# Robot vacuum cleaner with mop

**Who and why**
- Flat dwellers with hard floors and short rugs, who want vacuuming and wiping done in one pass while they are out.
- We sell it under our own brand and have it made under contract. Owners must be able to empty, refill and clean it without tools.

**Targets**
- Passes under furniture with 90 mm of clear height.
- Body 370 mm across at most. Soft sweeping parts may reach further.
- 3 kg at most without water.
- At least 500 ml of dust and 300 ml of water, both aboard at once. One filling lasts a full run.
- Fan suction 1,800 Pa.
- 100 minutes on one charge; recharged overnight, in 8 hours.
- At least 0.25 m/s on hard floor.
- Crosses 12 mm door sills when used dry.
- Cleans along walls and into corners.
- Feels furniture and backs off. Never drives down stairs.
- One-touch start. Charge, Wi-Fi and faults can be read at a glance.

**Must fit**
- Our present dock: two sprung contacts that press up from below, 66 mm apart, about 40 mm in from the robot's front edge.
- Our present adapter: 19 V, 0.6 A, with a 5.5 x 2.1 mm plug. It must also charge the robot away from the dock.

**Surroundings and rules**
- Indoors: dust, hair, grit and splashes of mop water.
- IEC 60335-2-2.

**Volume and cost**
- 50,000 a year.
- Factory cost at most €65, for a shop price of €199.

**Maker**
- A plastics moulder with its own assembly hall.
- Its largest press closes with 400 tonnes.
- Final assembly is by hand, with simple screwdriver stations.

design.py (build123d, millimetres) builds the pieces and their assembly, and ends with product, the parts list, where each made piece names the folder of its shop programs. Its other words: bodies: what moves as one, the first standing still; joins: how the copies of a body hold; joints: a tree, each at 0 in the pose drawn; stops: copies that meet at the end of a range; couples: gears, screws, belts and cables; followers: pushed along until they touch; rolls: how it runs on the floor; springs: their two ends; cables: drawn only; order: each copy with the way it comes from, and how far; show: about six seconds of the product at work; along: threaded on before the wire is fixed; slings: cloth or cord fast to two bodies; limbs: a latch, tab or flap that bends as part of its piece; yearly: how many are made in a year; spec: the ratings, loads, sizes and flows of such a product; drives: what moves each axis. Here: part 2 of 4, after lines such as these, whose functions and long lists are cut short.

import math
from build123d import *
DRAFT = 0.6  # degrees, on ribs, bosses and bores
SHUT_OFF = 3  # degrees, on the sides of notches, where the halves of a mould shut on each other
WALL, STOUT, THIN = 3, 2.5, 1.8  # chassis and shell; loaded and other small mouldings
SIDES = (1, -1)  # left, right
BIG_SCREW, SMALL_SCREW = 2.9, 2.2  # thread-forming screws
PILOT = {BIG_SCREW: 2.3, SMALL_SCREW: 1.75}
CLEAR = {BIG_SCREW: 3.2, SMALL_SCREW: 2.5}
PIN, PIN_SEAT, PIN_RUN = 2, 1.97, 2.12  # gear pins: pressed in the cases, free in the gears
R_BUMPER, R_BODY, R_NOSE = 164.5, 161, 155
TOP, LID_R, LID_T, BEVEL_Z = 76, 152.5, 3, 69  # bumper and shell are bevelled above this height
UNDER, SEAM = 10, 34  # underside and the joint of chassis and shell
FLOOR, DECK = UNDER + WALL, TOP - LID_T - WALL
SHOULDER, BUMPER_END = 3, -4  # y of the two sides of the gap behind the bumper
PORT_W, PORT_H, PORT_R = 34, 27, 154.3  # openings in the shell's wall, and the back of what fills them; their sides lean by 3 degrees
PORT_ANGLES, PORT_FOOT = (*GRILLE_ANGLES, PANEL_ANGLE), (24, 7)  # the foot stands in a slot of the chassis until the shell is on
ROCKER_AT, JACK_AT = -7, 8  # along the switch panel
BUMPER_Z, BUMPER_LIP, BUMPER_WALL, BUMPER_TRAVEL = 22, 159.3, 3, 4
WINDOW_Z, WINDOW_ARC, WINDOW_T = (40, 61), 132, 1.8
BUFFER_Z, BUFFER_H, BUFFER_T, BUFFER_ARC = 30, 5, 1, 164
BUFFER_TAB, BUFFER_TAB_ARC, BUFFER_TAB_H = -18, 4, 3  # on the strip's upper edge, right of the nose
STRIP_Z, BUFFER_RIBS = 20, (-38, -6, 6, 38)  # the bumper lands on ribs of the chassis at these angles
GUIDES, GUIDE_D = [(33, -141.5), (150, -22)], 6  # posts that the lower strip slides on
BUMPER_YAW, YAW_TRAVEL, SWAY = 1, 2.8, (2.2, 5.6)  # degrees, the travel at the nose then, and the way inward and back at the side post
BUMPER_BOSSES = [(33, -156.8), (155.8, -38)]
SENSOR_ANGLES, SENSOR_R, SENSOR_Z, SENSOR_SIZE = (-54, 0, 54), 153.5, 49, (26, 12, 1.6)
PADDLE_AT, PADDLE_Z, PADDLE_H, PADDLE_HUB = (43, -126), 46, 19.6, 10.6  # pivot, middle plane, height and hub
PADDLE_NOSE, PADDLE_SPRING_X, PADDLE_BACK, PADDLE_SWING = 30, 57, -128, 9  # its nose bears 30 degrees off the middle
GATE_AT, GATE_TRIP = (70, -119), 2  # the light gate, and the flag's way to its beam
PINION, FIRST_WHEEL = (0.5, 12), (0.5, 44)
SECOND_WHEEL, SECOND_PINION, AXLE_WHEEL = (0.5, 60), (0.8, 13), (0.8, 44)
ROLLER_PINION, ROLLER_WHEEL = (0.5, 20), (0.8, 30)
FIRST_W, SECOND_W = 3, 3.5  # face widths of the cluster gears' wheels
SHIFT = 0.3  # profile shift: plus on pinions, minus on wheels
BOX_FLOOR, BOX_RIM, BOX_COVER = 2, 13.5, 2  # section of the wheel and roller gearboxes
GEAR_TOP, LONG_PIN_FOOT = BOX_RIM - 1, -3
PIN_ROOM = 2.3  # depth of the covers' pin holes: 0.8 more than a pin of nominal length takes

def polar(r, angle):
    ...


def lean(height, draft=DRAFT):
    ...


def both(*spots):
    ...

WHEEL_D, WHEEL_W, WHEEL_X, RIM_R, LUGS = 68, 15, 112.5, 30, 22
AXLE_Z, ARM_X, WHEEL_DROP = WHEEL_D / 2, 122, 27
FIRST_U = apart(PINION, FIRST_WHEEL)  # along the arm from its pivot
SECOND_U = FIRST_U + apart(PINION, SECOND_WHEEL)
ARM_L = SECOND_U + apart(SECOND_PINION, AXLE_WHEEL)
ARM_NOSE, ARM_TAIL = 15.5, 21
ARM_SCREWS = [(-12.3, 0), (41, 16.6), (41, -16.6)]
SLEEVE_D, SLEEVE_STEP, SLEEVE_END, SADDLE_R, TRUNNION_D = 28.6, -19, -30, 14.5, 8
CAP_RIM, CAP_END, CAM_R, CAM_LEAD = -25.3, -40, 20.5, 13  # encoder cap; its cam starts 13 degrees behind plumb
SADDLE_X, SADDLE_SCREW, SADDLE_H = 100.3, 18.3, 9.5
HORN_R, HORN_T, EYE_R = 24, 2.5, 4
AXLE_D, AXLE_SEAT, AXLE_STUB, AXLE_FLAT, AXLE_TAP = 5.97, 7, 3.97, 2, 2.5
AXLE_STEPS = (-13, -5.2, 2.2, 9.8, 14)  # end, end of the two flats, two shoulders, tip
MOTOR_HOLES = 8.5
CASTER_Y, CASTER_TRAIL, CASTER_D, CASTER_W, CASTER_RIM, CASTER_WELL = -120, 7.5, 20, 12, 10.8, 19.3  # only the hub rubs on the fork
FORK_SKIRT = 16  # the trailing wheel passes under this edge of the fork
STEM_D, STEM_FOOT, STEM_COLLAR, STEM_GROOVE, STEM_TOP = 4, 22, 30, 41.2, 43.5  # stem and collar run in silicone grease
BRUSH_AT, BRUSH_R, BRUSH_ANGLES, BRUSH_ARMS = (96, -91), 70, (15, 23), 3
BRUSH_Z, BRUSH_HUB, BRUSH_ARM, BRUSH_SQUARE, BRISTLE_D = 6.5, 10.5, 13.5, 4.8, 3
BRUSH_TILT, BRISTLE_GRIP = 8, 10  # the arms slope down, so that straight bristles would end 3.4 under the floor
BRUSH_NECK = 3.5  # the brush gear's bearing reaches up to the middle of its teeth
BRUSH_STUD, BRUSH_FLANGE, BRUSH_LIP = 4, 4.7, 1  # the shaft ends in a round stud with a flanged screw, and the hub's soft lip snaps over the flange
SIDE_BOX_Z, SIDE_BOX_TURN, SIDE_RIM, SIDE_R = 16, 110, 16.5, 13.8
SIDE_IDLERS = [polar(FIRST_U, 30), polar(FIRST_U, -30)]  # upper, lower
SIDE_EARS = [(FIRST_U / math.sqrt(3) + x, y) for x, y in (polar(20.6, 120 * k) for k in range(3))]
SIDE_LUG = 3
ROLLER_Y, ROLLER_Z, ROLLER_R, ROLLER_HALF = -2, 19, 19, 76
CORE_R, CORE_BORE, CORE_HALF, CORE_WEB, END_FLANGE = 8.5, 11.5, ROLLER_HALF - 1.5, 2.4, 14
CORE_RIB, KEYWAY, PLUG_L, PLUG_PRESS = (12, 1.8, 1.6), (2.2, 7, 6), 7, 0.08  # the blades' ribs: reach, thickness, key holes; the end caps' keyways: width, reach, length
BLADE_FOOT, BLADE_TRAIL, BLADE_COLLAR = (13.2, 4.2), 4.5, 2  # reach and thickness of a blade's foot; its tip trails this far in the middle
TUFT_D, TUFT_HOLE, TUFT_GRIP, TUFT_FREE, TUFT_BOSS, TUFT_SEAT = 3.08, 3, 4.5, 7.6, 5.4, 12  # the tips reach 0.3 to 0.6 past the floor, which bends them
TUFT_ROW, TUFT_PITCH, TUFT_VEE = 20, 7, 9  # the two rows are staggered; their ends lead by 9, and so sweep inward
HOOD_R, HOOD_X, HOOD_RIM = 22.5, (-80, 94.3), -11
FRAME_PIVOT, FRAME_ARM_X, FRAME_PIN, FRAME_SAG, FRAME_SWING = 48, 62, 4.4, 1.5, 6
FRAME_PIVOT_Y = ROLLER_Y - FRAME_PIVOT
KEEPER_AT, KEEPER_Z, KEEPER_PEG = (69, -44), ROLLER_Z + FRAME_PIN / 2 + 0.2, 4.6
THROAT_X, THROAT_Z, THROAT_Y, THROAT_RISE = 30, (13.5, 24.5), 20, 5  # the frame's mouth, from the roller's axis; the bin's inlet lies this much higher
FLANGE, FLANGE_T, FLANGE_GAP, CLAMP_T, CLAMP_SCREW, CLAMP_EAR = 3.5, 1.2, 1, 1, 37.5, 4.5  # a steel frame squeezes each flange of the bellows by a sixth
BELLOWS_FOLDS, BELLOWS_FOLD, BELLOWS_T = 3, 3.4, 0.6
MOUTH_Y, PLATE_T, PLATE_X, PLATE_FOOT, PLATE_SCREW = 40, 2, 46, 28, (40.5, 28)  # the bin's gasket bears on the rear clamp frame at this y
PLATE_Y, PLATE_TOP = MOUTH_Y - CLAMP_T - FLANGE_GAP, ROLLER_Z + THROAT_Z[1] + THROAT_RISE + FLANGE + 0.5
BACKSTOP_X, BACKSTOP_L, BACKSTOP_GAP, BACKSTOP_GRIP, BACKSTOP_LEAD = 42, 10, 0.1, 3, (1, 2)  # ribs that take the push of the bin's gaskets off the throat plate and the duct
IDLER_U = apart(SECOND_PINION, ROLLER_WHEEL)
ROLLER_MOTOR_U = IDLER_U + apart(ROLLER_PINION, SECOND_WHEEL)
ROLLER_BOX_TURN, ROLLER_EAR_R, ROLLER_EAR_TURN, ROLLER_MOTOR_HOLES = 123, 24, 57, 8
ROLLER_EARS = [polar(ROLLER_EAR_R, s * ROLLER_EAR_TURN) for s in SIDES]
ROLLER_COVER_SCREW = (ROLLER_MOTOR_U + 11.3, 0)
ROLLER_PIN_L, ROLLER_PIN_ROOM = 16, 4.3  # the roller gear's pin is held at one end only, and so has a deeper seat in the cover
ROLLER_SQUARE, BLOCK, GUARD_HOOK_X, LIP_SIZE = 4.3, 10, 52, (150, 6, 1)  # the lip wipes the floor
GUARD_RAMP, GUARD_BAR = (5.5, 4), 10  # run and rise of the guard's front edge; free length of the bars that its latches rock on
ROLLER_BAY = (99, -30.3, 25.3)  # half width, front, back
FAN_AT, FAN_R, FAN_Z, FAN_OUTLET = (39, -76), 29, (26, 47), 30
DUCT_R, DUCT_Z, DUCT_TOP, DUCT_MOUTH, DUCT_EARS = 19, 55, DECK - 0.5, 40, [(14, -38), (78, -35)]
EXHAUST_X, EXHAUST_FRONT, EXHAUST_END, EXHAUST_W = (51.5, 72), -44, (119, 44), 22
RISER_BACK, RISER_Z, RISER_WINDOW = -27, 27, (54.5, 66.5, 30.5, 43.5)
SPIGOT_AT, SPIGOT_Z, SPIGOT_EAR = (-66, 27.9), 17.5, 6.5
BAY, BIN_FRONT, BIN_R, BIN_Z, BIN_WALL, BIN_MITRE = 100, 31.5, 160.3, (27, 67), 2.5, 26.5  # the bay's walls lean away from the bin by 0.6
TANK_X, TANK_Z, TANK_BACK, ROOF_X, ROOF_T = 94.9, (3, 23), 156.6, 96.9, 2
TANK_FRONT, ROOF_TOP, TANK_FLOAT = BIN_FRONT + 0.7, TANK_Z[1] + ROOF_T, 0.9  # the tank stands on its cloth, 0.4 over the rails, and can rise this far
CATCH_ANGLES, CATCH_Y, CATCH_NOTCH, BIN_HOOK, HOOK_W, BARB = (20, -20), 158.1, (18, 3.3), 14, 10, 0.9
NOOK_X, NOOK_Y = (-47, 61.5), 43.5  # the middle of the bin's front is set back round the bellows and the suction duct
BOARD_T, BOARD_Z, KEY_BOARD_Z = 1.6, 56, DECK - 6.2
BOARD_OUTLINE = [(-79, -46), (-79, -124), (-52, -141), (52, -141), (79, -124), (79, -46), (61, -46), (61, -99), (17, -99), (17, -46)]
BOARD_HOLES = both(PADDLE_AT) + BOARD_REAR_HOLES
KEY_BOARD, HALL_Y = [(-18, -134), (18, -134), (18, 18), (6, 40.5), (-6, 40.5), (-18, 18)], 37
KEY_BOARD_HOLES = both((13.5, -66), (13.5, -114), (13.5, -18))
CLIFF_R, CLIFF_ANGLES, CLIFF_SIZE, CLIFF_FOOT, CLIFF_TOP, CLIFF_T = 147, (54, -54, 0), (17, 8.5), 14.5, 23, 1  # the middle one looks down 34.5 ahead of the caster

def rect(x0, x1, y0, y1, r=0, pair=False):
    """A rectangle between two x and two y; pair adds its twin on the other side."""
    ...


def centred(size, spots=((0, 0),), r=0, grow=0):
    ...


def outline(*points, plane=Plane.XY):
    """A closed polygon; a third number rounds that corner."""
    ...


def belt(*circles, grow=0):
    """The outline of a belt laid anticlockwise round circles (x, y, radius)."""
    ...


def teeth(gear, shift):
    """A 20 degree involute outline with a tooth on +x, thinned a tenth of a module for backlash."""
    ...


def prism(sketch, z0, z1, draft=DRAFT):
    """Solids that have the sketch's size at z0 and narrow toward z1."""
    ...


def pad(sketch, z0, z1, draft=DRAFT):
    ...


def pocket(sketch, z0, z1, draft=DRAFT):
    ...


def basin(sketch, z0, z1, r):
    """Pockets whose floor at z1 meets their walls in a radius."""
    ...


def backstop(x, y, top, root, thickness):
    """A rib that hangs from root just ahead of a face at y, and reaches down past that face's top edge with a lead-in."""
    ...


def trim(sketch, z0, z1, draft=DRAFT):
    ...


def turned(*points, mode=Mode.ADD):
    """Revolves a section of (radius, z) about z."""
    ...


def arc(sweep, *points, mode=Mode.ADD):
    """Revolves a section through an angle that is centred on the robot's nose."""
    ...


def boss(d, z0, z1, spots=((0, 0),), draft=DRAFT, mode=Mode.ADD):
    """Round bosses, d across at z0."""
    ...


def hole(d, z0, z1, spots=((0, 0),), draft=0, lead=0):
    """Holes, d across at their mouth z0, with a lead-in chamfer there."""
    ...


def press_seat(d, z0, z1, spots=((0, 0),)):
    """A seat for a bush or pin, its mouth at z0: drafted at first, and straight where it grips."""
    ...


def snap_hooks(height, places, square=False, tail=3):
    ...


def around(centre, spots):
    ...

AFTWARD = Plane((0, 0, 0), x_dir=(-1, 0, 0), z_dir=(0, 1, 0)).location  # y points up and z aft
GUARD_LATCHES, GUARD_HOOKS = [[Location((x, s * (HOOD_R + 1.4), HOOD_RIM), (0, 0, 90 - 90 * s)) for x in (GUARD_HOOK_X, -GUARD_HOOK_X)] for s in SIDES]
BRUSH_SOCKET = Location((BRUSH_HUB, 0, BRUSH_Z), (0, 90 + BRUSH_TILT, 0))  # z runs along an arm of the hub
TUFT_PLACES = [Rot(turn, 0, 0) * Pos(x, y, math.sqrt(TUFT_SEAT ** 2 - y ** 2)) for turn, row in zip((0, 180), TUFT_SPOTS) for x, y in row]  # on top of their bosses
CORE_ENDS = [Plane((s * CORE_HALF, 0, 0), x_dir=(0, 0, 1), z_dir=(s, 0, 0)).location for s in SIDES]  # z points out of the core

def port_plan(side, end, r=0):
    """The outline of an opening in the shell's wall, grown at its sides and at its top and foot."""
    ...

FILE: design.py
def port_plate():
    """The plate and the curved frame that fill an opening in the shell's wall."""
    with BuildPart() as plate:
        pad(port_plan(-0.1, -0.1, 0.8), THIN, 6.5, 1)
        with Locations((0, 0, -PORT_R)):
            Cylinder(R_BODY - 0.8, 2 * PORT_H, rotation=(90, 90, 0), mode=Mode.INTERSECT)
        edge, foot, top = PORT_W / 2 + 2.4, 0.1 - PORT_H / 2, PORT_H / 2 + 2
        pad(outline((-edge, foot), (edge, foot), (edge, top - 2), (edge - 1.2, top), (1.2 - edge, top), (-edge, top - 2)), THIN, 0, 0)  # leads into the shell's slots
        pad(rect(-PORT_FOOT[0] / 2, PORT_FOOT[0] / 2, foot - PORT_FOOT[1], 0, 1), THIN, 0, 0)
    return plate.part


def make_grille():
    with BuildPart() as grille:
        add(port_plate())
        pocket(port_plan(-1.3, -1.4, 1.4), 6.5, 3.6, 1)  # the bars lie back in their frame
        with GridLocations(15.7, 8.4, 2, 3):
            pocket(centred((13.9, 6.6), r=1.2), 3.6, 0, 1)
    return grille.part


def make_switch_panel():
    with BuildPart() as panel:
        add(port_plate())
        pocket(port_plan(-1.7, -1.7, 1), 6.5, THIN, 1)
        pocket(centred((13.5, 8.5), [(ROCKER_AT, 0)]), THIN, 0, 0)  # cut-out of a 15 x 10.5 rocker switch
        hole(8.2, THIN, 0, [(JACK_AT, 0)])  # M8 socket for a 5.5 x 2.1 plug
    return panel.part


# ---- Bumper
def bumper_r(z):
    return R_BUMPER - lean(z - BUMPER_Z)


def window_section(depth, grow=0, proud=0):
    """The window's bevelled section; the opening in the bumper is the same, grown."""
    return [(bumper_r(z) - inward, z + way * (grow - 0.2 * inward)) for z, way, inward in
            ((WINDOW_Z[0], -1, -proud), (WINDOW_Z[1], 1, -proud), (WINDOW_Z[1], 1, depth), (WINDOW_Z[0], -1, depth))]


def make_bumper():
    crown, inner = TOP - 0.7, R_BUMPER - BUMPER_WALL
    with BuildPart() as bumper:
        with BuildSketch(Plane.XZ):
            with BuildLine():
                flank, lining = (bumper_r(BEVEL_Z), BEVEL_Z), (bumper_r(BEVEL_Z) - BUMPER_WALL, BEVEL_Z - 0.5)
                Polyline(lining, (inner, BUMPER_Z), (R_BUMPER, BUMPER_Z), flank)
                RadiusArc(flank, (BUMPER_LIP, crown), -14)
                Line((BUMPER_LIP, crown), (BUMPER_LIP, crown - 2.6))
                RadiusArc((BUMPER_LIP, crown - 2.6), lining, 11)
            make_face()
        revolve(axis=Axis.Z, revolution_arc=-180)
        trim(rect(-200, 200, -200, BUMPER_END), BUMPER_Z, TOP)
        arc(WINDOW_ARC + 0.1, *window_section(BUMPER_WALL + 0.7, 0.05, 1), mode=Mode.SUBTRACT)
        boss(5.4, BUMPER_Z + 7, BUMPER_Z, both(*BUMPER_BOSSES))
        hole(PILOT[SMALL_SCREW], BUMPER_Z, BUMPER_Z + 7, both(*BUMPER_BOSSES), lead=0.3)
    return bumper.part


def sensor_slot():
    """The slot for a sensor board, which narrows to centre it at its foot."""
    (width, height, thick), middle = SENSOR_SIZE, sum(WINDOW_Z) / 2
    mouth = centred((width, thick), [(0, -SENSOR_R - thick / 2)], grow=0.45)
    with BuildPart() as slot:
        pad(mouth, middle, SENSOR_Z - height / 2, SHUT_OFF)
        pad(mouth, middle, WINDOW_Z[1] - 1, -DRAFT)
    return slot.part


def make_bumper_window():
    width, _, thick = SENSOR_SIZE
    middle, foot, top = sum(WINDOW_Z) / 2, WINDOW_Z[0] + 1, WINDOW_Z[1] - 1
    face = bumper_r(middle) - 0.05
    with BuildPart() as window:
        low, high, high_in, low_in = window_section(WINDOW_T)
        arc(WINDOW_ARC, (face - 0.3, low[1]), (face, middle), (face - 0.3, high[1]), (face - WINDOW_T + 0.1, high_in[1]), (face - WINDOW_T, middle), (face - WINDOW_T + 0.1, low_in[1]))
        for end in (foot, top):  # slotted ribs for the three sensor boards
            with Locations(*[Rot(0, 0, a) for a in SENSOR_ANGLES]):
                pad(rect(width / 2 + 0.6, width / 2 + 2.2, -face + 1.6, -SENSOR_R + 1.8, pair=True), middle, end)
                pad(rect(width / 2 - 1.3, width / 2 + 2.2, -SENSOR_R - thick - 1.8, -SENSOR_R + 1.8, pair=True), middle, end)
        with Locations(*[Rot(0, 0, a) for a in SENSOR_ANGLES]):
            add(sensor_slot(), mode=Mode.SUBTRACT)
    return window.part


def make_buffer_strip():
    r = bumper_r(BUFFER_Z + BUFFER_H / 2)
    with BuildPart() as strip:
        arc(BUFFER_ARC, (r, BUFFER_Z), (r + BUFFER_T, BUFFER_Z), (r + BUFFER_T, BUFFER_Z + BUFFER_H), (r, BUFFER_Z + BUFFER_H))
        foot, top = BUFFER_Z + BUFFER_H, BUFFER_Z + BUFFER_H + BUFFER_TAB_H
        with Locations(Rot(0, 0, BUFFER_TAB)):
            add(arc(BUFFER_TAB_ARC, (r, foot), (r + BUFFER_T, foot), (r + BUFFER_T, top), (r, top), mode=Mode.PRIVATE))
    return strip.part


def make_bumper_strip():
    (front_x, front_y), (side_x, side_y) = GUIDES
    with BuildPart() as strip:
        arc(180, (R_NOSE, STRIP_Z), (R_BUMPER - 1.2, STRIP_Z), (R_BUMPER, BUMPER_Z - 0.7), (R_BUMPER, BUMPER_Z), (R_NOSE, BUMPER_Z))
        hole(2 * R_NOSE + 1, BUMPER_Z, STRIP_Z, [(0, -BUMPER_TRAVEL), *both((lean(-front_y, BUMPER_YAW), -YAW_TRAVEL))])  # clears the chassis when pushed in
        trim(rect(-200, 200, -200, BUMPER_END), BUMPER_Z, STRIP_Z, 0)
        # tongues that slide on the chassis' posts
        for s in SIDES:
            pad(outline(*[(s * x, y, *r) for x, y, *r in ((front_x - 7.5, -159), (front_x + 7.5, -156), (front_x + 7.5, front_y + 5.5, 3), (front_x - 7.5, front_y + 5.5, 3))]), BUMPER_Z, STRIP_Z, 0)
        pad(rect(side_x - 7.6, 159.5, side_y - 12, side_y + 6, 2, pair=True), BUMPER_Z, STRIP_Z, 0)
        r = GUIDE_D / 2
        pocket(rect(front_x - r - 0.15, front_x + r + 0.15, front_y - r + 0.05 - BUMPER_TRAVEL, front_y + r - 0.05, r - 0.1, pair=True), BUMPER_Z, STRIP_Z, 0)
        for s in SIDES:  # where the side post lies at rest, at a hit from the far side, from ahead, and from its own side
            places = [(0, 0), (-SWAY[0], 0), (0, -BUMPER_TRAVEL), (SWAY[0], -SWAY[1])]
            pocket(belt(*[(s * (side_x + x), side_y + y, r + 0.05) for x, y in places[::s]]), BUMPER_Z, STRIP_Z, 0)
        boss(6.6, BUMPER_Z, STRIP_Z, both(*BUMPER_BOSSES), 0)
        hole(CLEAR[SMALL_SCREW], BUMPER_Z, STRIP_Z, both(*BUMPER_BOSSES))
        hole(4.4, STRIP_Z, STRIP_Z + 0.8, both(*BUMPER_BOSSES))
    return strip.part


def make_paddle():  # the same piece turned over serves the other side
    (x, y), (nose_x, nose_y) = PADDLE_AT, polar(bumper_r(WINDOW_Z[0]) - BUMPER_WALL - 2, PADDLE_NOSE - 90)
    nose, back, seat, flag, edge = (nose_x - x, nose_y - y), PADDLE_BACK - y, PADDLE_SPRING_X - x, GATE_AT[0] - x, GATE_AT[1] - GATE_TRIP - y
    with BuildPart() as paddle:
        pad(outline((1, -4.8), (nose[0] - 0.4, nose[1] - 1.3), (nose[0] + 1.2, nose[1] + 0.6), (flag + 4, back, 2), (7.5, back, 2), (2, 4.4)), -STOUT / 2, STOUT / 2, 0)
        pad(rect(seat - 2, seat + 2, back - 2, back + 4, 1), -STOUT / 2, STOUT / 2, 0)  # enters the spring
        for way in SIDES:
            boss(PADDLE_HUB, 0, way * PADDLE_H / 2)
            boss(4, 0, way * PADDLE_H / 2, [nose])
            pad(rect(flag - 0.8, flag + 0.8, back - 2, edge), 0, way * 6.5)  # only this flag enters the light gate, and cuts its beam
            hole(7.4, way * PADDLE_H / 2, 0, draft=DRAFT, lead=0.3)
    return paddle.part


# ---- Circuit boards
def make_main_board():
    with BuildPart() as board:
        pad(outline(*[(x, y, 2) for x, y in BOARD_OUTLINE]), 0, BOARD_T, 0)
        hole(CLEAR[BIG_SCREW], 0, BOARD_T, BOARD_HOLES)
    return board.part


def make_button_board():
    with BuildPart() as board:
        pad(outline(*[(x, y, 2) for x, y in KEY_BOARD]), 0, BOARD_T, 0)
        hole(CLEAR[SMALL_SCREW], 0, BOARD_T, KEY_BOARD_HOLES)
    return board.part


def make_sensor_board():
    with BuildPart() as board:
        pad(centred(SENSOR_SIZE), 0, SENSOR_SIZE[2], 0)
    return board.part


def make_cliff_board():
    with BuildPart() as board:
        pad(centred(CLIFF_SIZE, r=1.5), 0, CLIFF_T, 0)
    return board.part


# ---- Gears
def gear_wheel(gear, width, hub_d, web=THIN, face=0):
    """A toothed rim on a web, with a hub as wide as the rim. It is cored out from the face at z = face."""
    extrude(teeth(gear, -SHIFT), width, dir=(0, 0, 1))
    rim, floor = gear[0] * (gear[1] / 2 - 1.25 - SHIFT) - 1.5, web if face else width - web
    turned((hub_d / 2, face), (rim, face), (rim - 0.2, floor), (hub_d / 2 + 0.2, floor), mode=Mode.SUBTRACT)


def cluster(wheel, wheel_w, pinion, length):
    with BuildPart() as gear:
        gear_wheel(wheel, wheel_w, 5)
        extrude(Pos(0, 0, wheel_w) * teeth(pinion, SHIFT), length - wheel_w, dir=(0, 0, 1))
        hole(PIN_RUN, length, 0, lead=0.3)
    return gear.part


def make_first_gear():
    return cluster(FIRST_WHEEL, FIRST_W, PINION, 7.5)


def make_second_gear():
    return cluster(SECOND_WHEEL, SECOND_W, SECOND_PINION, 9.8)


def motor_pinion(gear, length, shaft):
    with BuildPart() as pinion:
        extrude(teeth(gear, SHIFT), length, dir=(0, 0, 1))
        hole(shaft - 0.05, 0, length, lead=0.3)  # pressed on the motor's shaft
    return pinion.part


def make_pinion():
    return motor_pinion(PINION, 5, 2)


def make_roller_pinion():
    return motor_pinion(ROLLER_PINION, 7.5, 2.3)


def make_axle_gear():
    with BuildPart() as gear:
        gear_wheel(AXLE_WHEEL, 5.5, 11, 2.2)
        hole(AXLE_SEAT - 0.08, 0, 5.5, lead=0.3)  # pressed on the axle's knurl
    return gear.part


def make_brush_gear():
    with BuildPart() as gear:  # its shaft points to +z and ends in the brush's square and, past it, the stud for the flanged screw
        gear_wheel(FIRST_WHEEL, 3.5, 6, face=3.5)
        boss(9, THIN, THIN + 0.3)
        boss(7, THIN + 0.3, 9.3)
        pad(centred((BRUSH_SQUARE, BRUSH_SQUARE), r=0.6), 9.3, 14.3)
        hole(3.4, 0, 4.5, draft=DRAFT)
        boss(BRUSH_STUD, 14.3, 14.3 + BRUSH_LIP)
        hole(PILOT[SMALL_SCREW], 14.3 + BRUSH_LIP, 5.6, draft=DRAFT, lead=0.3)
    return gear.part


def make_roller_gear():
    with BuildPart() as gear:  # its shaft points to +z and ends in the roller's square
        gear_wheel(ROLLER_WHEEL, 5.5, 6, 2.2)
        boss(8.5, 5.5, 5.8)
        boss(5.85, 5.8, 12.3)  # runs in a 6 mm bush
        pad(centred((ROLLER_SQUARE, ROLLER_SQUARE), r=0.4), 12.3, 17)
        hole(PIN_RUN, 0, 7.7, lead=0.3)  # on the cover's pin, whose tip takes the thrust
        hole(2.2, 17, 8.9, draft=DRAFT)
    return gear.part


# ---- Gearboxes
def gear_case(circles, rim, floor=BOX_FLOOR):
    pad(belt(*circles), rim, 0)
    basin(belt(*circles, grow=-THIN), rim, floor, 0.9)


def gear_cover(circles, pins, reach, depth=PIN_ROOM):
    """A plate on z = 0 with a lip that enters the case, and a blind seat for each gear pin."""
    pad(belt(*circles, grow=-THIN - 0.1), 0, -0.7, 0)
    pocket(belt(*circles, grow=-THIN - 1.3), -0.7, 0, 0)
    pad(belt(*circles), 0, BOX_COVER)
    for spot, down in zip(pins, reach):
        boss(4.4, 0, -down, [spot])
        boss(4.8, BOX_COVER, depth + 1.1, [spot], 10)
        hole(PIN + 0.04, -down, depth, [spot], lead=0.3)


def second_pin_seat(spot):
    """A boss through the case's floor, to hold the pin that carries most."""
    boss(4.6, BOX_FLOOR, BOX_FLOOR + 0.5, [spot])
    boss(4.6, 0, LONG_PIN_FOOT - 1.2, [spot])
    press_seat(PIN_SEAT, BOX_FLOOR + 0.5, LONG_PIN_FOOT, [spot])


ARM_OUTLINE = [(0, 0, ARM_NOSE), (ARM_L, 0, ARM_TAIL)]
ARM_PINS = [(FIRST_U, 0), (SECOND_U, 0)]


def arm_case(side):
    """The wheel arm: x runs from the pivot to the axle, z points outboard."""
    axle, sleeve = [(ARM_L, 0)], SLEEVE_D / 2
    with BuildPart() as case:
        gear_case(ARM_OUTLINE, BOX_RIM)
        turned((12.5, 0), (15.3, 0), (15, SLEEVE_STEP), (sleeve, SLEEVE_STEP), (sleeve - lean(SLEEVE_STEP - SLEEVE_END), SLEEVE_END + 0.3), (sleeve - 0.4, SLEEVE_END), (12.85, SLEEVE_END))
        with Locations(Rot(0, 0, CAM_LEAD - 90)):
            pocket(rect(12, 16, -1.5, 1.5), SLEEVE_END, SLEEVE_END + 3, 0)  # clocks the encoder cap
        hole(6.6, 0, BOX_FLOOR, lead=0.3)  # centres the motor
        hole(3.2, 0, BOX_FLOOR, [(0, s * MOTOR_HOLES) for s in SIDES])
        boss(14, 0, -5, axle)
        press_seat(9.94, BOX_FLOOR, -4, axle)  # seat of a 6 x 10 x 6 bush
        hole(6.6, -4, -5, axle)
        boss(4.6, BOX_FLOOR, 4.8, ARM_PINS[:1])
        press_seat(PIN_SEAT, 4.8, 1, ARM_PINS[:1])
        second_pin_seat(ARM_PINS[1])
        boss(4.8, BOX_FLOOR, BOX_RIM, ARM_SCREWS)
        hole(PILOT[SMALL_SCREW], BOX_RIM, BOX_FLOOR + 1, ARM_SCREWS, DRAFT, 0.3)
        pad(outline((-8, 12.6), (-3, 14.4), (10, 15.5), (EYE_R, HORN_R - 4.5), (EYE_R, HORN_R + EYE_R, 3.5), (-EYE_R, HORN_R + EYE_R, 3.5)), BOX_RIM, BOX_RIM - HORN_T, 0)
        hole(3, BOX_RIM, BOX_RIM - HORN_T, [(0, HORN_R)])  # eye for the spring
        if side < 0:
            mirror(about=Plane.XZ, mode=Mode.REPLACE)
    return case.part


def make_left_arm():
    return arm_case(1)


def make_right_arm():
    return arm_case(-1)


def make_arm_cover():
    axle = [(ARM_L, 0)]
    with BuildPart() as cover:
        gear_cover(ARM_OUTLINE, ARM_PINS, (0.8, 0.8))
        hole(5.2, -0.7, 0, ARM_SCREWS)
        hole(CLEAR[SMALL_SCREW], BOX_COVER, 0, ARM_SCREWS)
        boss(12, 0, -3.5, axle)
        hole(7.94, -3.5, 0.5, axle, lead=0.3)  # seat of a 4 x 8 x 4 bush
        hole(5, 0.5, 0.9, axle)
        boss(TRUNNION_D + 4, BOX_COVER, BOX_COVER + 0.3)
        boss(TRUNNION_D, BOX_COVER, BOX_COVER + 3)
        hole(4.4, BOX_COVER + 3, 1.6, draft=DRAFT)
    return cover.part


def make_encoder_cap():
    length, grip, seat = CAP_RIM - CAP_END, CAP_RIM - SLEEVE_END, SLEEVE_D / 2 - lean(SLEEVE_STEP - CAP_RIM) - 0.03
    with BuildPart() as cap:
        boss(2 * (seat + THIN), 0, length)
        pad(belt((seat + 1, 0, 1.2), (CAM_R - 1.2, 0, 1.2)), 0, length)  # cam for the drop switch
        turned((0, 0), (seat + 0.3, 0), (seat, 0.3), (seat - lean(grip), grip), (seat - 1, grip), (seat - 1.15, length - THIN, 0.9), (0, length - THIN), mode=Mode.SUBTRACT)
        pad(rect(12.8, seat + 0.5, -1.35, 1.35), length - 1, grip - 2.5)  # key
        pocket(centred((6, 13), r=1), length, length - THIN, 0)  # the lead leaves on the pivot's axis; its JST PH 5 plug passes through
    return cap.part


def make_pivot_cap():
    screws = both((SADDLE_SCREW, 0))
    with BuildPart() as cap:
        Cylinder(SADDLE_R + STOUT, 6, rotation=(90, 0, 0))
        trim(centred((50, 5)), 0, 20, SHUT_OFF)
        boss(6.4, 0, SADDLE_H, screws)
        Cylinder(SADDLE_R, 8, rotation=(90, 0, 0), mode=Mode.SUBTRACT)
        hole(CLEAR[BIG_SCREW] + 0.2, 0, SADDLE_H, screws, DRAFT)
    return cap.part


def make_axle():
    end, flat, inner, outer, tip = AXLE_STEPS
    r, seat, stub = AXLE_D / 2, AXLE_SEAT / 2, AXLE_STUB / 2
    with BuildPart() as axle:
        turned((0, end), (r - 0.3, end), (r, end + 0.3), (r, inner), (seat, inner), (seat, outer - 0.4), (seat - 0.4, outer), (stub, outer), (stub, tip - 0.3), (stub - 0.3, tip), (0, tip))
        pocket(rect(AXLE_FLAT, 5, -5, 5, pair=True), end, flat, 0)
        hole(AXLE_TAP, end, end + 6)  # M2.5
        turned((0, end + 6), (1.025, end + 6), (1.025, end + 8), (0, end + 8.6), mode=Mode.SUBTRACT)
    return axle.part


def rim_section():
    """The wheel's outside, with the bead that keys the tyre."""
    half = WHEEL_W / 2
    return [(RIM_R, -half), (RIM_R + 0.2, -1), (RIM_R + 1.2, -1), (RIM_R + 1.2, 1), (RIM_R + 0.2, 1), (RIM_R, half)]


def make_wheel():
    half, web, shoulder = WHEEL_W / 2, *[z + ARM_X - WHEEL_X for z in AXLE_STEPS[:2]]
    with BuildPart() as wheel:
        turned((0, web - THIN), (RIM_R - 2.1, web - THIN, 0.9), (RIM_R - 2, -half), *rim_section(), (RIM_R - 2, half), (RIM_R - 2.2, web, 0.9), (0, web))
        turned((0, web - 1), (11, web - 1), (11, web), (9.5, web, 0.8), (9.3, half - 0.5), (7.9, half - 0.5), (7.7, web, 0.8), (5.1, web, 0.8), (5, shoulder - 0.1), (0, shoulder - 0.1))  # hub, and the hair labyrinth round the arm's boss
        with PolarLocations(0, 6):
            pad(rect(8.6, RIM_R - 1, -0.7, 0.7), web, web + 5)
        with BuildSketch(mode=Mode.PRIVATE) as bore:
            Circle(AXLE_D / 2 + 0.09)
            add(rect(AXLE_FLAT + 0.05, 5, -5, 5, pair=True), mode=Mode.SUBTRACT)  # the screw draws the flats tight into the draft
        pocket(bore.sketch, shoulder, web)
        hole(2.8, web, web - THIN)
    return wheel.part


def make_tyre():
    r, half = WHEEL_D / 2, WHEEL_W / 2
    with BuildPart() as tyre:
        turned(*rim_section(), (r - 0.5, half, 0.8), (r, 0), (r - 0.5, -half, 0.8))
        for way in SIDES:  # two staggered rows of lugs
            with PolarLocations(0, LUGS, (1 + way) * 90 / LUGS):
                pocket(rect(r - 1.6, r + 2, -1.8, 1.8), way * half, 0, 2)
    return tyre.part


# ---- Caster
def make_caster_fork():
    r, roof, skirt, axle = CASTER_WELL - 1, STEM_FOOT - 0.5, FORK_SKIRT, CASTER_D / 2
    with BuildPart() as fork:
        turned((0, roof), (r - 2, roof, 1), (r - THIN, skirt), (r, skirt), (r - 0.2, roof + 2, 2), (0, roof + 2))
        boss(8, roof + 2, STEM_COLLAR)
        with BuildSketch(Plane.YZ):
            Polygon((CASTER_TRAIL - 3, axle - 3.8), (CASTER_TRAIL + 3, axle - 3.8), (14.8, skirt + 0.5), (15, roof + 1), (-15, roof + 1), (-14.8, skirt + 0.5), align=None)
        cheeks = extrude(amount=r, both=True, mode=Mode.PRIVATE)
        near, far, taper = CASTER_W / 2 + 0.2, CASTER_W / 2 + 2.7, lean(roof)
        section = [(near - 1.1, roof + 0.2), (near - 1.1, roof), (near, roof, 1), (near + taper, 0), (far - taper, 0), (far, roof, 1), (far + 1.1, roof), (far + 1.1, roof + 0.2)]
        cheek = cheeks & extrude(outline(*section, plane=Plane.XZ), r, both=True, mode=Mode.PRIVATE)
        add([cheek, cheek.mirror(Plane.YZ)])
        hole(STEM_D - 0.08, STEM_COLLAR, roof, lead=0.3)
        with Locations((0, CASTER_TRAIL, axle)):
            Cylinder(1.47, 2 * r, rotation=(0, 90, 0), mode=Mode.SUBTRACT)
    return fork.part


def make_caster_wheel():
    r, half, rim = CASTER_D / 2, CASTER_W / 2, CASTER_RIM / 2
    with BuildPart() as wheel:
        with BuildSketch(Plane.XZ):
            with BuildLine():
                ThreePointArc((r - 1.3, -rim), (r, 0), (r - 1.3, rim))
                Polyline((r - 1.3, rim), (4, rim), (4, half), (0, half), (0, -half), (4, -half), (4, -rim), (r - 1.3, -rim))
            make_face()
        revolve(axis=Axis.Z)
        for way in SIDES:
            turned((3.1, way * half), (r - 2.8, way * half), (r - 3, way), (3.3, way), mode=Mode.SUBTRACT)
            hole(3.3, way * half, 0, draft=DRAFT, lead=0.3)
    return wheel.part


def make_caster_stem():
    r = STEM_D / 2
    with BuildPart() as stem:
        turned((0, STEM_FOOT), (r - 0.3, STEM_FOOT), (r, STEM_FOOT + 0.3), (r, STEM_COLLAR), (3.5, STEM_COLLAR, 0.2), (3.5, STEM_COLLAR + 1, 0.2), (r, STEM_COLLAR + 1),
               (r, STEM_GROOVE), (1.6, STEM_GROOVE), (1.6, STEM_GROOVE + 0.65), (r, STEM_GROOVE + 0.65),  # for a DIN 6799 3.2 clip
               (r, STEM_TOP - 0.3), (r - 0.3, STEM_TOP), (0, STEM_TOP))
    return stem.part


# ---- Side brushes
SIDE_OUTLINE = [(0, 0, SIDE_R), *[(x, y, SIDE_R) for x, y in SIDE_IDLERS[::-1]]]


def side_lugs(z0, z1):
    for k, ear in enumerate(SIDE_EARS):
        with Locations(Location(ear, (0, 0, 120 * k))):
            pad(belt((-2.2, -3, 1.6), (0, 0, 2.7), (-2.2, 3, 1.6)), z0, z1, 0)


def make_side_case():
    with BuildPart() as case:
        gear_case(SIDE_OUTLINE, SIDE_RIM, THIN)
        side_lugs(SIDE_RIM, SIDE_RIM - SIDE_LUG)
        hole(CLEAR[SMALL_SCREW], SIDE_RIM, SIDE_RIM - SIDE_LUG, SIDE_EARS)
        boss(11.2, 0, FLOOR - SIDE_BOX_Z)  # neck: the brush gear's bearing
        boss(11.2, THIN, BRUSH_NECK)
        hole(7.15, BRUSH_NECK, FLOOR - SIDE_BOX_Z, draft=DRAFT, lead=0.3)
        boss(4.4, 0, -2.2, SIDE_IDLERS)
        for spot, top in zip(SIDE_IDLERS, (6.4, 1.95)):
            boss(4.4, THIN - 0.5, top, [spot])
            hole(PIN_SEAT, top, -1, [spot], lead=0.2)
    return case.part


def make_side_cover():
    with BuildPart() as cover:
        gear_cover(SIDE_OUTLINE, SIDE_IDLERS, (2.2, 6.7), 1.5)
        pocket(centred((PIN + 0.04, PIN + 0.5), SIDE_IDLERS[:1], PIN / 2), -2.2, 1.5, 0)  # this seat is a slot toward the other, so that both pins go in
        side_lugs(0, BOX_COVER)
        hole(CLEAR[SMALL_SCREW], 0, BOX_COVER, SIDE_EARS)
        pocket(centred((2 * SIDE_R - 1.6, 2 * SIDE_R - 1.6), r=SIDE_R - 0.9), BOX_COVER + 1, BOX_COVER, 0)  # the motor's seat
        hole(6.1, BOX_COVER, 0, lead=0.3)
        hole(2.3, 0, BOX_COVER, [(0, s * MOTOR_HOLES) for s in SIDES])
    return cover.part


def make_brush_hub():
    foot, seat, r = BRUSH_Z - 2.7, BRUSH_Z + 1, BRUSH_STUD / 2 + 0.05
    lip = seat - BRUSH_LIP
    with BuildPart() as hub:
        turned((0, foot), (9, foot, 1), (BRUSH_HUB, BRUSH_Z), (10, BRUSH_Z + 2.8, 1), (5.1, BRUSH_Z + 2.8), (5, FLOOR - 1), (0, FLOOR - 1))
        with PolarLocations(0, BRUSH_ARMS), Locations(BRUSH_SOCKET):
            boss(4.8, -2.2, BRUSH_ARM, draft=0)
            hole(BRISTLE_D, BRUSH_ARM, BRUSH_ARM - BRISTLE_GRIP)
        pocket(centred((BRUSH_SQUARE + 0.1, BRUSH_SQUARE + 0.1), r=0.5), FLOOR - 1, seat)
        hole(5.4, foot, lip)
        turned((0, lip), (r + 0.2, lip), (r, lip + 0.2), (r, seat - 0.2), (r + 0.2, seat), (0, seat), mode=Mode.SUBTRACT)  # bevelled both ways, to snap on and pull off
    return hub.part


def make_felt_washer():
    with BuildPart() as washer:
        boss(10, 0, 1.5, draft=0)  # squeezed to 1 between hub and neck
        hole(7, 0, 1.5)
    return washer.part


# ---- Brush frame and roller. The frame's origin is on the roller's axis.
def hood_room(r, x0, x1):
    with BuildPart() as room:
        with BuildSketch(Plane.YZ):
            Circle(r)
            Polygon((-r, 0), (-r - 0.3, -r), (r + 0.3, -r), (r, 0), align=None)
        extrude(amount=BAY, both=True)
        trim(rect(x0, x1, -2 * r, 2 * r), HOOD_RIM, r + 1)
    return room.part


def throat_plan(grow, rise=0):
    """The air's way from the frame to the bin, as x and the height above the roller's axis."""
    return rect(-THROAT_X - grow, THROAT_X + grow, THROAT_Z[0] + rise - grow, THROAT_Z[1] + rise + grow, 2 + grow)


def clamp_spots(rise=0):
    return both((CLAMP_SCREW, sum(THROAT_Z) / 2 + rise))


def flange_plan(rise=0):
    """The outline of the bellows' flanges and of their clamp frames."""
    half, middle = (THROAT_Z[1] - THROAT_Z[0]) / 2 + FLANGE, sum(THROAT_Z) / 2 + rise
    return centred((2 * (CLAMP_SCREW + CLAMP_EAR), 2 * half), [(0, middle)], 4)

def throat_room(grow):
    """The chimney behind the roller, whose sloping roof turns the dirt aft."""
    back, top = THROAT_Y - 2 + grow, THROAT_Z[1] + grow
    roof = extrude(outline((-grow, 0), (-grow, HOOD_R - 3), (9 - grow / 2, top, 6 + grow), (HOOD_R, top), (HOOD_R, 0), plane=Plane.YZ), BAY, both=True, mode=Mode.PRIVATE)
    return roof & prism(rect(-THROAT_X - 0.4 - grow, THROAT_X + 0.4 + grow, 0.5 - grow, back + 0.2, 1), 0, top + 1)[0]


def throat_bore():
    return AFTWARD * prism(throat_plan(0), THROAT_Y, THROAT_Y - 2.5, 0)[0]


def behind_seat():
    """The room behind the seat of the bellows' flange."""
    with BuildPart() as room:
        pad(rect(-PLATE_X, PLATE_X, THROAT_Y, 2 * HOOD_R), THROAT_Z[0] - FLANGE - 0.3, 2 * HOOD_R, 0)
    return room.part


def clamp_pilots():
    mouth, r = THROAT_Y + FLANGE_GAP, PILOT[SMALL_SCREW] / 2
    pin = turned((0, mouth), (r + 0.3, mouth), (r, mouth - 0.3), (r - lean(6), mouth - 6.5), (0, mouth - 6.5), mode=Mode.PRIVATE)
    return [AFTWARD * Pos(spot) * pin for spot in clamp_spots()]


def frame_ears():
    return [polar(ROLLER_EAR_R, ROLLER_BOX_TURN + s * ROLLER_EAR_TURN) for s in SIDES]


def make_brush_frame():
    (x0, x1), seat, middle = HOOD_X, CLAMP_SCREW + CLAMP_EAR, sum(THROAT_Z) / 2
    with BuildPart() as frame:
        Cylinder(HOOD_R, 2 * BAY, rotation=(0, 90, 0))
        trim(rect(x0 - 5, x1, -40, 40), 0, HOOD_R + 1)
        pad(rect(x0 - 5, x1, -HOOD_R, HOOD_R), 0, HOOD_RIM)
        # throat, the seat of the bellows' flange, and the bosses of its clamp frame
        add(throat_room(2))
        pad(rect(-seat - 0.3, seat + 0.3, THROAT_Y - 2.3, THROAT_Y + 0.4), 6, THROAT_Z[1] + FLANGE)
        pad(rect(CLAMP_SCREW - 2.5, CLAMP_SCREW + 2.5, THROAT_Y - 7.2, THROAT_Y - 1, pair=True), 12, middle + 2.4)
        add(behind_seat(), mode=Mode.SUBTRACT)
        with Locations(AFTWARD):
            boss(4.8, THROAT_Y, THROAT_Y + FLANGE_GAP, clamp_spots())
        for y, z in frame_ears():  # bosses for the gearbox
            with Locations((x0 + 3, y, z)):
                Cone(3, 2.8, 10, rotation=(0, 90, 0))
        ear_y, ear_z = frame_ears()[1]
        pad(rect(x0 - 2, x0 + 8.1, ear_y - 1, ear_y + 3.05), ear_z - 4, ear_z)
        pocket(rect(x0 - 10, x0, -40, 40), 40, -20, 0)
        for way in SIDES:  # arms
            pad(rect(FRAME_ARM_X, FRAME_ARM_X + 3.2, -FRAME_PIVOT - 3.5, 1.5 - HOOD_R, pair=True), 0, way * 4)
        with Locations(*[(s * (FRAME_ARM_X + 6), -FRAME_PIVOT, 0) for s in SIDES]):
            Cylinder(FRAME_PIN / 2, 7, rotation=(0, 90, 0))
        pad(rect(ROLLER_HALF - 2, ROLLER_HALF + 0.5, HOOD_R - 1, ROLLER_BAY[2] + 2.4 - ROLLER_Y, pair=True), 0, 4)  # land on the chassis when the robot is lifted
        for y in (HOOD_R, -HOOD_R):  # ledges for the guard's latches
            pad(rect(GUARD_HOOK_X - 5.5, GUARD_HOOK_X + 5.5, y - 1.1, y + 1.1, pair=True), 0, -1.5, 0)
        add(hood_room(HOOD_R - 2, x0 + 1.8, x1 - 2), mode=Mode.SUBTRACT)
        add([throat_room(0), throat_bore(), *clamp_pilots()], mode=Mode.SUBTRACT)
        for y, top, foot in ((BLOCK / 2 + 0.9, HOOD_R - 1.9, -BLOCK / 2), (0, HOOD_R - 1, BLOCK / 2), (-BLOCK / 2 - 0.9, HOOD_R - 1.9, -BLOCK / 2)):
            pad(rect(ROLLER_HALF + 5.8, x1 - 1, y - 1, y + 1), top, foot)  # slot for the bearing block
        with Locations(Location((x0, 0, 0), (0, 90, 0))):
            hole(13.9, 0, 2.2, lead=0.3)
            hole(4.9, 0, 2.2, [polar(IDLER_U, ROLLER_BOX_TURN + 90)], lead=0.3)  # clocks the gearbox
            hole(PILOT[BIG_SCREW], 0, 8.2, [(-z, y) for y, z in frame_ears()], lead=0.3)
    return frame.part


def make_throat_plate():
    (screw_x, screw_y), front, spots = PLATE_SCREW, PLATE_Y - PLATE_T, clamp_spots(THROAT_RISE)
    foot, toe = PLATE_FOOT - ROLLER_Z, screw_y - 3
    with BuildPart() as plate:  # y of the piece is the height above the roller's axis, and z the robot's y
        pad(rect(-PLATE_X, PLATE_X, foot, PLATE_TOP - ROLLER_Z, 1), PLATE_Y, front)
        pad(rect(screw_x - 4.5, PLATE_X - 0.3, foot, foot + STOUT, pair=True), front, toe)  # feet
        gusset = extrude(outline((foot + 1, front), (foot + 16, front), (foot + 1, toe + 1), plane=Plane.YZ), BAY, both=True, mode=Mode.PRIVATE)
        add([gusset & slab for slab in prism(rect(PLATE_X - 2.1, PLATE_X - 0.5, 0, BAY, pair=True), front, toe)])
        pocket(throat_plan(BELLOWS_T + 0.2, THROAT_RISE), front, PLATE_Y)  # for the bellows' neck
        boss(4.8, PLATE_Y, PLATE_Y + FLANGE_GAP, spots)
        boss(4.8, front, front - 4.7, spots)
        hole(PILOT[SMALL_SCREW], PLATE_Y + FLANGE_GAP, front - 3.5, spots, DRAFT, 0.3)
        with Locations(*[(s * screw_x, foot, screw_y) for s in SIDES]):
            Cylinder(CLEAR[SMALL_SCREW] / 2, 3 * STOUT, rotation=(90, 0, 0), mode=Mode.SUBTRACT)
    return plate.part


def bellows_body(wall):
    """The room in the bellows, or with its wall the outside: a straight neck at each end, and folds that climb toward the bin."""
    front, back = ROLLER_Y + THROAT_Y, PLATE_Y + FLANGE_T
    start, end = front + FLANGE_GAP + CLAMP_T + 0.6, PLATE_Y - PLATE_T - 0.6
    pitch, land = (end - start) / BELLOWS_FOLDS, 0.15 + wall / 2
    rows = [(front, 0), (start - wall, 0)]
    for k in range(BELLOWS_FOLDS):
        crest, valley = start + (k + 0.5) * pitch, start + (k + 1) * pitch
        rows += [(crest - land, BELLOWS_FOLD - BELLOWS_T), (crest + land, BELLOWS_FOLD - BELLOWS_T)]
        rows += [(valley - 0.6 + land, 0), (valley + 0.6 - land, 0)] if k < BELLOWS_FOLDS - 1 else [(end + wall, 0), (back, 0)]
    climb = [THROAT_RISE * min(max((y - start) / (end - start), 0), 1) for y, _ in rows]
    return Solid.make_loft([(AFTWARD * Pos(0, 0, y) * throat_plan(grow + wall, rise)).wire() for (y, grow), rise in zip(rows, climb)], ruled=True)


def make_bellows():
    with BuildPart() as bellows:  # its origin is at the height of the roller's axis
        add(bellows_body(BELLOWS_T))
        with Locations(AFTWARD):
            for rise, y in ((0, ROLLER_Y + THROAT_Y), (THROAT_RISE, PLATE_Y)):
                pad(flange_plan(rise), y, y + FLANGE_T, 0)
                hole(5, y, y + FLANGE_T, clamp_spots(rise))  # over the bosses that the clamp frame is screwed down on
        add(bellows_body(0), mode=Mode.SUBTRACT)
    return bellows.part


def make_clamp_frame():
    middle = -sum(THROAT_Z) / 2
    with BuildPart() as frame:
        pad(flange_plan(middle), 0, CLAMP_T, 0)
        pocket(throat_plan(BELLOWS_T + 0.2, middle), 0, CLAMP_T, 0)
        hole(CLEAR[SMALL_SCREW], 0, CLAMP_T, clamp_spots(middle))
    return frame.part


ROLLER_OUTLINE = [(0, 0, 14.9), (IDLER_U, 0, 17.9), (ROLLER_MOTOR_U, 0, 14.5), (IDLER_U, 0, 17.9)]


def make_roller_case():
    motor = [(ROLLER_MOTOR_U, 0)]
    with BuildPart() as case:
        gear_case(ROLLER_OUTLINE, BOX_RIM)
        boss(7, BOX_RIM, 0, ROLLER_EARS)
        hole(CLEAR[BIG_SCREW] + 0.3, BOX_RIM, 0, ROLLER_EARS, DRAFT)
        boss(13.7, 0, -3.5)  # pilot in the frame
        boss(13.7, BOX_FLOOR, BOX_FLOOR + 0.5)
        press_seat(9.94, BOX_FLOOR + 0.5, -3.5)  # seat of a 6 x 10 x 6 bush
        second_pin_seat((IDLER_U, 0))
        hole(10.1, 0, BOX_FLOOR, motor, lead=0.3)
        hole(2.8, 0, BOX_FLOOR, [(ROLLER_MOTOR_U, s * ROLLER_MOTOR_HOLES) for s in SIDES])
        boss(4.8, BOX_FLOOR, BOX_RIM, [ROLLER_COVER_SCREW])
        hole(PILOT[SMALL_SCREW], BOX_RIM, BOX_FLOOR + 1, [ROLLER_COVER_SCREW], DRAFT, 0.3)
    return case.part


def make_roller_cover():
    with BuildPart() as cover:
        gear_cover(ROLLER_OUTLINE, [(IDLER_U, 0), (0, 0)], (0.8, 0.8))
        boss(4, -0.8, BOX_COVER)
        boss(5.6, BOX_COVER, ROLLER_PIN_ROOM + 1.1, draft=10)
        hole(PIN_SEAT, -0.8, ROLLER_PIN_ROOM, lead=0.2)  # the roller gear's pin is pressed in to a gauge, so that its tip stands 12.5 off the cover
        boss(7, 0, BOX_COVER, ROLLER_EARS)
        hole(CLEAR[BIG_SCREW], 0, BOX_COVER, ROLLER_EARS)
        hole(5.2, -0.7, 0, [ROLLER_COVER_SCREW])
        hole(CLEAR[SMALL_SCREW], BOX_COVER, 0, [ROLLER_COVER_SCREW])
    return cover.part


def core_bore():
    """The room in one half of the core, from its end inward, with two keyways for the end cap."""
    (width, reach, length), r, depth = KEYWAY, CORE_BORE / 2, CORE_HALF - CORE_WEB / 2
    with BuildPart() as room:
        turned((0, 0), (r + 0.4, 0), (r - lean(0.4), -0.4), (r - lean(depth), -depth, 1.2), (0, -depth))
        pad(centred((2 * reach, width)), 0, -length)
    return room.part


def make_roller_core():
    reach, thick, key = CORE_RIB
    with BuildPart() as core:  # its axis is x
        Cylinder(CORE_R, 2 * CORE_HALF, rotation=(0, 90, 0))
        pad(centred((2 * (CORE_HALF - BLADE_COLLAR - 1), 2 * reach), r=1), -thick / 2, thick / 2, 0)  # the blades are moulded round these ribs, and through their holes
        with GridLocations(2 * TUFT_PITCH, 2 * reach - 3.8, 10, 2):
            hole(key, -thick / 2, thick / 2)
        with Locations(*TUFT_PLACES):
            boss(TUFT_BOSS, -8, 0)
            hole(TUFT_HOLE, 0, -TUFT_GRIP, draft=DRAFT, lead=0.2)  # blind, for the tufts and their staples
        with Locations(*CORE_ENDS):
            add(core_bore(), mode=Mode.SUBTRACT)
    return core.part


def along_blade(section):
    """A solid through a section (y, z) that changes with the trail of the blade's tip, from one collar to the other."""
    stations = [(s * (CORE_HALF - BLADE_COLLAR), BLADE_TRAIL * (s == 0)) for s in (-1, 0, 1)]
    return Solid.make_loft([Wire.make_polygon([(x, *p) for p in section(math.sqrt((ROLLER_R + 0.4) ** 2 - trail ** 2), trail)]) for x, trail in stations], ruled=True)


def make_roller_blades():
    reach, thick = BLADE_FOOT
    fin = along_blade(lambda tip, trail: [(reach - 0.5, -0.9), (tip, -trail - 0.55), (tip, 0.55 - trail), (reach - 0.5, 0.9)])
    with BuildPart() as blades:  # two V-shaped blades, joined by a collar at each end that keeps hair off the bearings
        pad(centred((2 * CORE_HALF - BLADE_COLLAR, 2 * reach)), -thick / 2, thick / 2, 0)
        add([fin, Rot(180, 0, 0) * fin])
        with Locations(*CORE_ENDS):
            boss(2 * reach + 1, 0, -BLADE_COLLAR, draft=0)
        add(make_roller_core(), mode=Mode.SUBTRACT)
        Cylinder(CORE_R - 1, 2 * CORE_HALF, rotation=(0, 90, 0), mode=Mode.SUBTRACT)
    return blades.part


def core_plug():
    """The plug of an end cap below z = 0: pressed into the core, with two keys."""
    (width, reach, length), r = KEYWAY, (CORE_BORE + PLUG_PRESS) / 2
    turned((0, 0), (r, 0), (r - lean(PLUG_L - 0.8), 0.8 - PLUG_L), (r - 0.5, -PLUG_L), (0, -PLUG_L))
    pad(centred((2 * reach, width), grow=-0.08), 0, 0.5 - length)


def make_roller_socket():
    flange = ROLLER_HALF - CORE_HALF
    with BuildPart() as socket:  # the roller's driven end
        core_plug()
        boss(2 * CORE_R + 4, 0, flange, draft=0)
        pocket(centred((ROLLER_SQUARE, ROLLER_SQUARE), r=0.4, grow=0.04), flange, -5.2)
    return socket.part


def make_roller_end():
    flange, room = ROLLER_HALF - CORE_HALF, CORE_BORE / 2 - THIN
    with BuildPart() as end:
        core_plug()
        turned((0, 0), (END_FLANGE, 0), (END_FLANGE, flange), (4, flange), (4, 2.3), (2.55, 2.3), (2.45, 10.1), (2.1, 10.5), (0, 10.5))
        turned((0, -PLUG_L), (room, -PLUG_L), (room - 0.1, 0, 0.8), (1.25, 0), (1.1, 7.5), (0, 7.5), mode=Mode.SUBTRACT)
    return end.part


def make_bearing_block():
    with BuildPart() as block:
        pad(centred((BLOCK, BLOCK), r=1.5), 0, BLOCK)
        hole(5.3, 0, 8.3, draft=DRAFT, lead=0.3)
    return block.part


def under_ramp():
    """The room under the guard's front edge, which slopes up to the height of the chassis' belly so that a sill lifts the frame."""
    (run, rise), heel, under = GUARD_RAMP, 0.4 - HOOD_R, HOOD_RIM - 2
    return extrude(outline((heel, under), (heel - run, under + rise), (heel - run - 20, under + rise), (heel - run - 20, under), plane=Plane.YZ), 2 * BAY, both=True, mode=Mode.PRIVATE)


def make_guard():
    (x0, x1), edge, under = HOOD_X, HOOD_R + 3.4, HOOD_RIM - 2
    toe, toe_z = 0.4 - HOOD_R - GUARD_RAMP[0], under + GUARD_RAMP[1]
    ramp = extrude(outline((toe, toe_z + 1), (toe + 1.4, toe_z + 1), (-HOOD_R - 0.2, HOOD_RIM), (toe, HOOD_RIM), plane=Plane.YZ), BAY, both=True)
    with BuildPart() as guard:
        pad(rect(x0 + 0.3, x1, -edge - 3, edge, 2), HOOD_RIM, under, 15)
        add(ramp & prism(rect(x0 + 0.3, x1, -2 * edge, 0), HOOD_RIM, 0)[0])
        for y in (HOOD_R - 3, 3 - HOOD_R):  # lips that enter the frame
            pad(rect(x0 + 2.1, x1 - 2.3, y - 0.9, y + 0.9), HOOD_RIM, HOOD_RIM + 2, 0)
        pad(rect(-LIP_SIZE[0] / 2, LIP_SIZE[0] / 2, 19, 20.8), under, under - 3)  # carries the rubber lip
        pad(rect(ROLLER_HALF + 1.5, ROLLER_HALF + BLOCK + 2, -1, 1), HOOD_RIM, -BLOCK / 2 - 0.1)  # holds the bearing block up
        pad(rect(ROLLER_HALF + BLOCK + 1.1, ROLLER_HALF + BLOCK + 3.1, -4, 4), HOOD_RIM, 1)  # and keeps it in
        pocket(rect(1 - ROLLER_HALF, ROLLER_HALF + 0.8, -16.8, 16.8, 3), HOOD_RIM, under, 0)
        snap_hooks(-HOOD_RIM, GUARD_HOOKS)
        # Two latches rock on bars at the rear edge: 7 N forward on their tabs frees them, and the guard swings off its front hooks.
        snap_hooks(-HOOD_RIM, GUARD_LATCHES, square=True)
        with Locations(*GUARD_LATCHES):
            pocket(rect(-HOOK_W / 2 - GUARD_BAR, HOOK_W / 2 + GUARD_BAR, -BARB - 0.4, 0.15), 0, -2, 0)
            pad(rect(-HOOK_W / 2, HOOK_W / 2, 0.15, 1.45), -2, -5)
        add(under_ramp(), mode=Mode.SUBTRACT)
    return guard.part


def make_floor_lip():
    with BuildPart() as lip:
        pad(centred(LIP_SIZE), 0, LIP_SIZE[2], 0)
    return lip.part


def make_keeper():
    with BuildPart() as keeper:
        pad(rect(-3.4, 3.4, FRAME_PIVOT_Y - KEEPER_AT[1] - 4, KEEPER_PEG + 2.8, 2), 0, STOUT)
        hole(CLEAR[BIG_SCREW], 0, STOUT)
        hole(2.2, 0, STOUT, [(0, KEEPER_PEG)], lead=0.3)  # on a peg, so that its screw can't turn it
    return keeper.part


# ---- Air duct
def duct_plan(inset, back):
    x, y = FAN_AT
    with BuildSketch() as plan:
        with Locations(FAN_AT):
            Circle(DUCT_R - inset)
        add(rect(x - DUCT_R + inset, x + DUCT_R - inset, y, back))
    return plan.sketch


def exhaust_plan(inset, beyond=0):
    """The exhaust's channel: straight aft, then outward at 45 degrees. beyond lengthens it at its open end."""
    inner, outer, front = EXHAUST_X[0] + inset, EXHAUST_X[1] - inset, EXHAUST_FRONT + inset
    (x0, y0), (x1, y1) = [around(around(EXHAUST_END, [polar(beyond, 45)])[0], [polar(across, 135)])[0] for across in (inset, EXHAUST_W - inset)]
    return outline((inner, front), (outer, front), (outer, y0 - x0 + outer), (x0, y0), (x1, y1), (inner, y1 - x1 + inner))


def suction_plan(inset, back):
    """The suction channel, which gives way to the exhaust's wall."""
    with BuildSketch() as plan:
        add(duct_plan(inset, back))
        add(exhaust_plan(THIN - inset), mode=Mode.SUBTRACT)
    return plan.sketch


def riser_window(reach=1):
    return Rot(90, 0, 0) * prism(rect(*RISER_WINDOW, 1), reach - EXHAUST_FRONT, -EXHAUST_FRONT - THIN - 0.6, 0)[0]


def make_duct_floor():
    top, (inner, outer) = DUCT_Z + THIN, EXHAUST_X
    with BuildPart() as floor:
        pad(suction_plan(THIN + 0.1, DUCT_MOUTH - 6), top, top + 1, 0)  # lip that locates the hood for welding
        pocket(suction_plan(THIN + 1.3, DUCT_MOUTH), top + 1, top, 0)
        pad(duct_plan(0, DUCT_MOUTH), top, DUCT_Z, 0)
        pad(exhaust_plan(0), top, DUCT_Z, 0)
        for x, y in DUCT_EARS:
            pad(belt((x, y, 4), (FAN_AT[0], y, 9)), top, DUCT_Z, 0)
        hole(CLEAR[BIG_SCREW], top, DUCT_Z, DUCT_EARS)
        backstop(BACKSTOP_X, PLATE_Y - PLATE_T, PLATE_TOP, DUCT_Z, 1.4)  # backs the throat plate's left end
        boss(29, DUCT_Z, FAN_Z[1] + 2, [FAN_AT])
        hole(25, top, FAN_Z[1] + 2, [FAN_AT], DRAFT, 1)
        pad(rect(inner, outer, EXHAUST_FRONT, RISER_BACK, 1.5), DUCT_Z, RISER_Z)  # riser from the fan's outlet
        pocket(rect(inner + THIN, outer - THIN, EXHAUST_FRONT + THIN, RISER_BACK - THIN, 1), top, RISER_Z + THIN)
        add(riser_window(), mode=Mode.SUBTRACT)
    return floor.part


def make_duct_hood():
    foot = DUCT_Z + THIN
    with BuildPart() as hood:
        pad(duct_plan(0, DUCT_MOUTH), foot, DUCT_TOP)
        pad(exhaust_plan(0), foot, DUCT_TOP)
        basin(suction_plan(THIN, DUCT_MOUTH + 5), foot, DUCT_TOP - THIN, 0.9)
        basin(exhaust_plan(THIN, 5), foot, DUCT_TOP - THIN, 0.9)
    return hood.part


def make_fan_gasket():
    with BuildPart() as gasket:
        boss(33, 0, 3, draft=0)
        hole(24, 0, 3)
    return gasket.part


def make_exhaust_gasket():
    return window_gasket(*RISER_WINDOW, 3, 3)


def make_air_spigot():
    with BuildPart() as spigot:  # x of the piece is the robot's z
        pad(rect(0, 1.5, -2.6, 2.6), 0, -SPIGOT_EAR - 2.8)  # ear
        with Locations(Location((0, 0, -SPIGOT_EAR), (0, 90, 0))):
            hole(CLEAR[SMALL_SCREW], 1.5, 0)
        pad(rect(UNDER - SPIGOT_Z, -1, -1.5, 1.5), -1.5, 1.5, 0)  # square peg in the floor
        Sphere(2)
        with Locations(Rot(0, 90, 0)):
            add(turned((0, 0), (1.9, 0), (1.9, 4), (1.5, 4), (1.5, 7), (1.9, 7), (1.45, 10), (0, 10), mode=Mode.PRIVATE))  # barb for a 2.5 x 4 hose
            hole(1.5, 10, -0.6, draft=DRAFT)
        with Locations(Rot(-90, 0, 0)):
            add(turned((0, 0), (1.9, 0), (1.75, 8), (1.45, 9), (0, 9), mode=Mode.PRIVATE))  # nozzle for the tank's socket
            hole(1.4, 9, 0, draft=DRAFT)
    return spigot.part


# ---- Bin and tank
def module_plan(half, front, r, inset=0, corner=4, back=BIN_R + 10):
    with BuildSketch() as plan:
        Circle(r - inset)
        add(rect(inset - half, half - inset, front + inset, back - inset), mode=Mode.INTERSECT)
        fillet([v for v in plan.vertices() if abs(v.X) > half / 2], max(corner - inset, 1))
    return plan.sketch


def tank_plan(inset):
    return module_plan(TANK_X, TANK_FRONT, BIN_R, inset, back=TANK_BACK)


def bin_plan(inset=0, notched=True):
    """Its front makes way for the bellows and the exhaust, and the lid's catches lie in two notches at the back."""
    cut, (width, depth) = BAY - BIN_MITRE - inset * math.sqrt(2), CATCH_NOTCH
    with BuildSketch() as plan:
        add(module_plan(BAY, BIN_FRONT, BIN_R, inset))
        add(rect(NOOK_X[0] - inset, NOOK_X[1] + inset, 0, NOOK_Y + inset, 1 + inset), mode=Mode.SUBTRACT)
        add(outline((cut, BIN_FRONT), (BAY + 1, BIN_FRONT), (BAY + 1, BIN_FRONT + BAY + 1 - cut)), mode=Mode.SUBTRACT)
        if notched:
            with Locations(*[Rot(0, 0, a) for a in CATCH_ANGLES]):
                add(rect(-width / 2 - inset, width / 2 + inset, BIN_R - depth - inset, BIN_R + 10, 1 + inset), mode=Mode.SUBTRACT)
    return plan.sketch


def tank_body(inset):
    foot, top = TANK_Z[0] + inset, TANK_Z[1]
    with BuildPart() as body:
        pad(tank_plan(inset), top, foot)
        turned((0, foot), (BIN_R - 8 - inset / 2, foot), (BIN_R + 1, foot + 9 + inset / 2), (BIN_R + 1, top), (0, top), mode=Mode.INTERSECT)
        ramp = TANK_FRONT + 0.6 * inset  # rides up over the edge of a rug
        extrude(outline((ramp - 1.5, foot + 5), (ramp + 7.5, foot - 1), (ramp - 1.5, foot - 1), plane=Plane.YZ), BAY, both=True, mode=Mode.SUBTRACT)
    return body.part
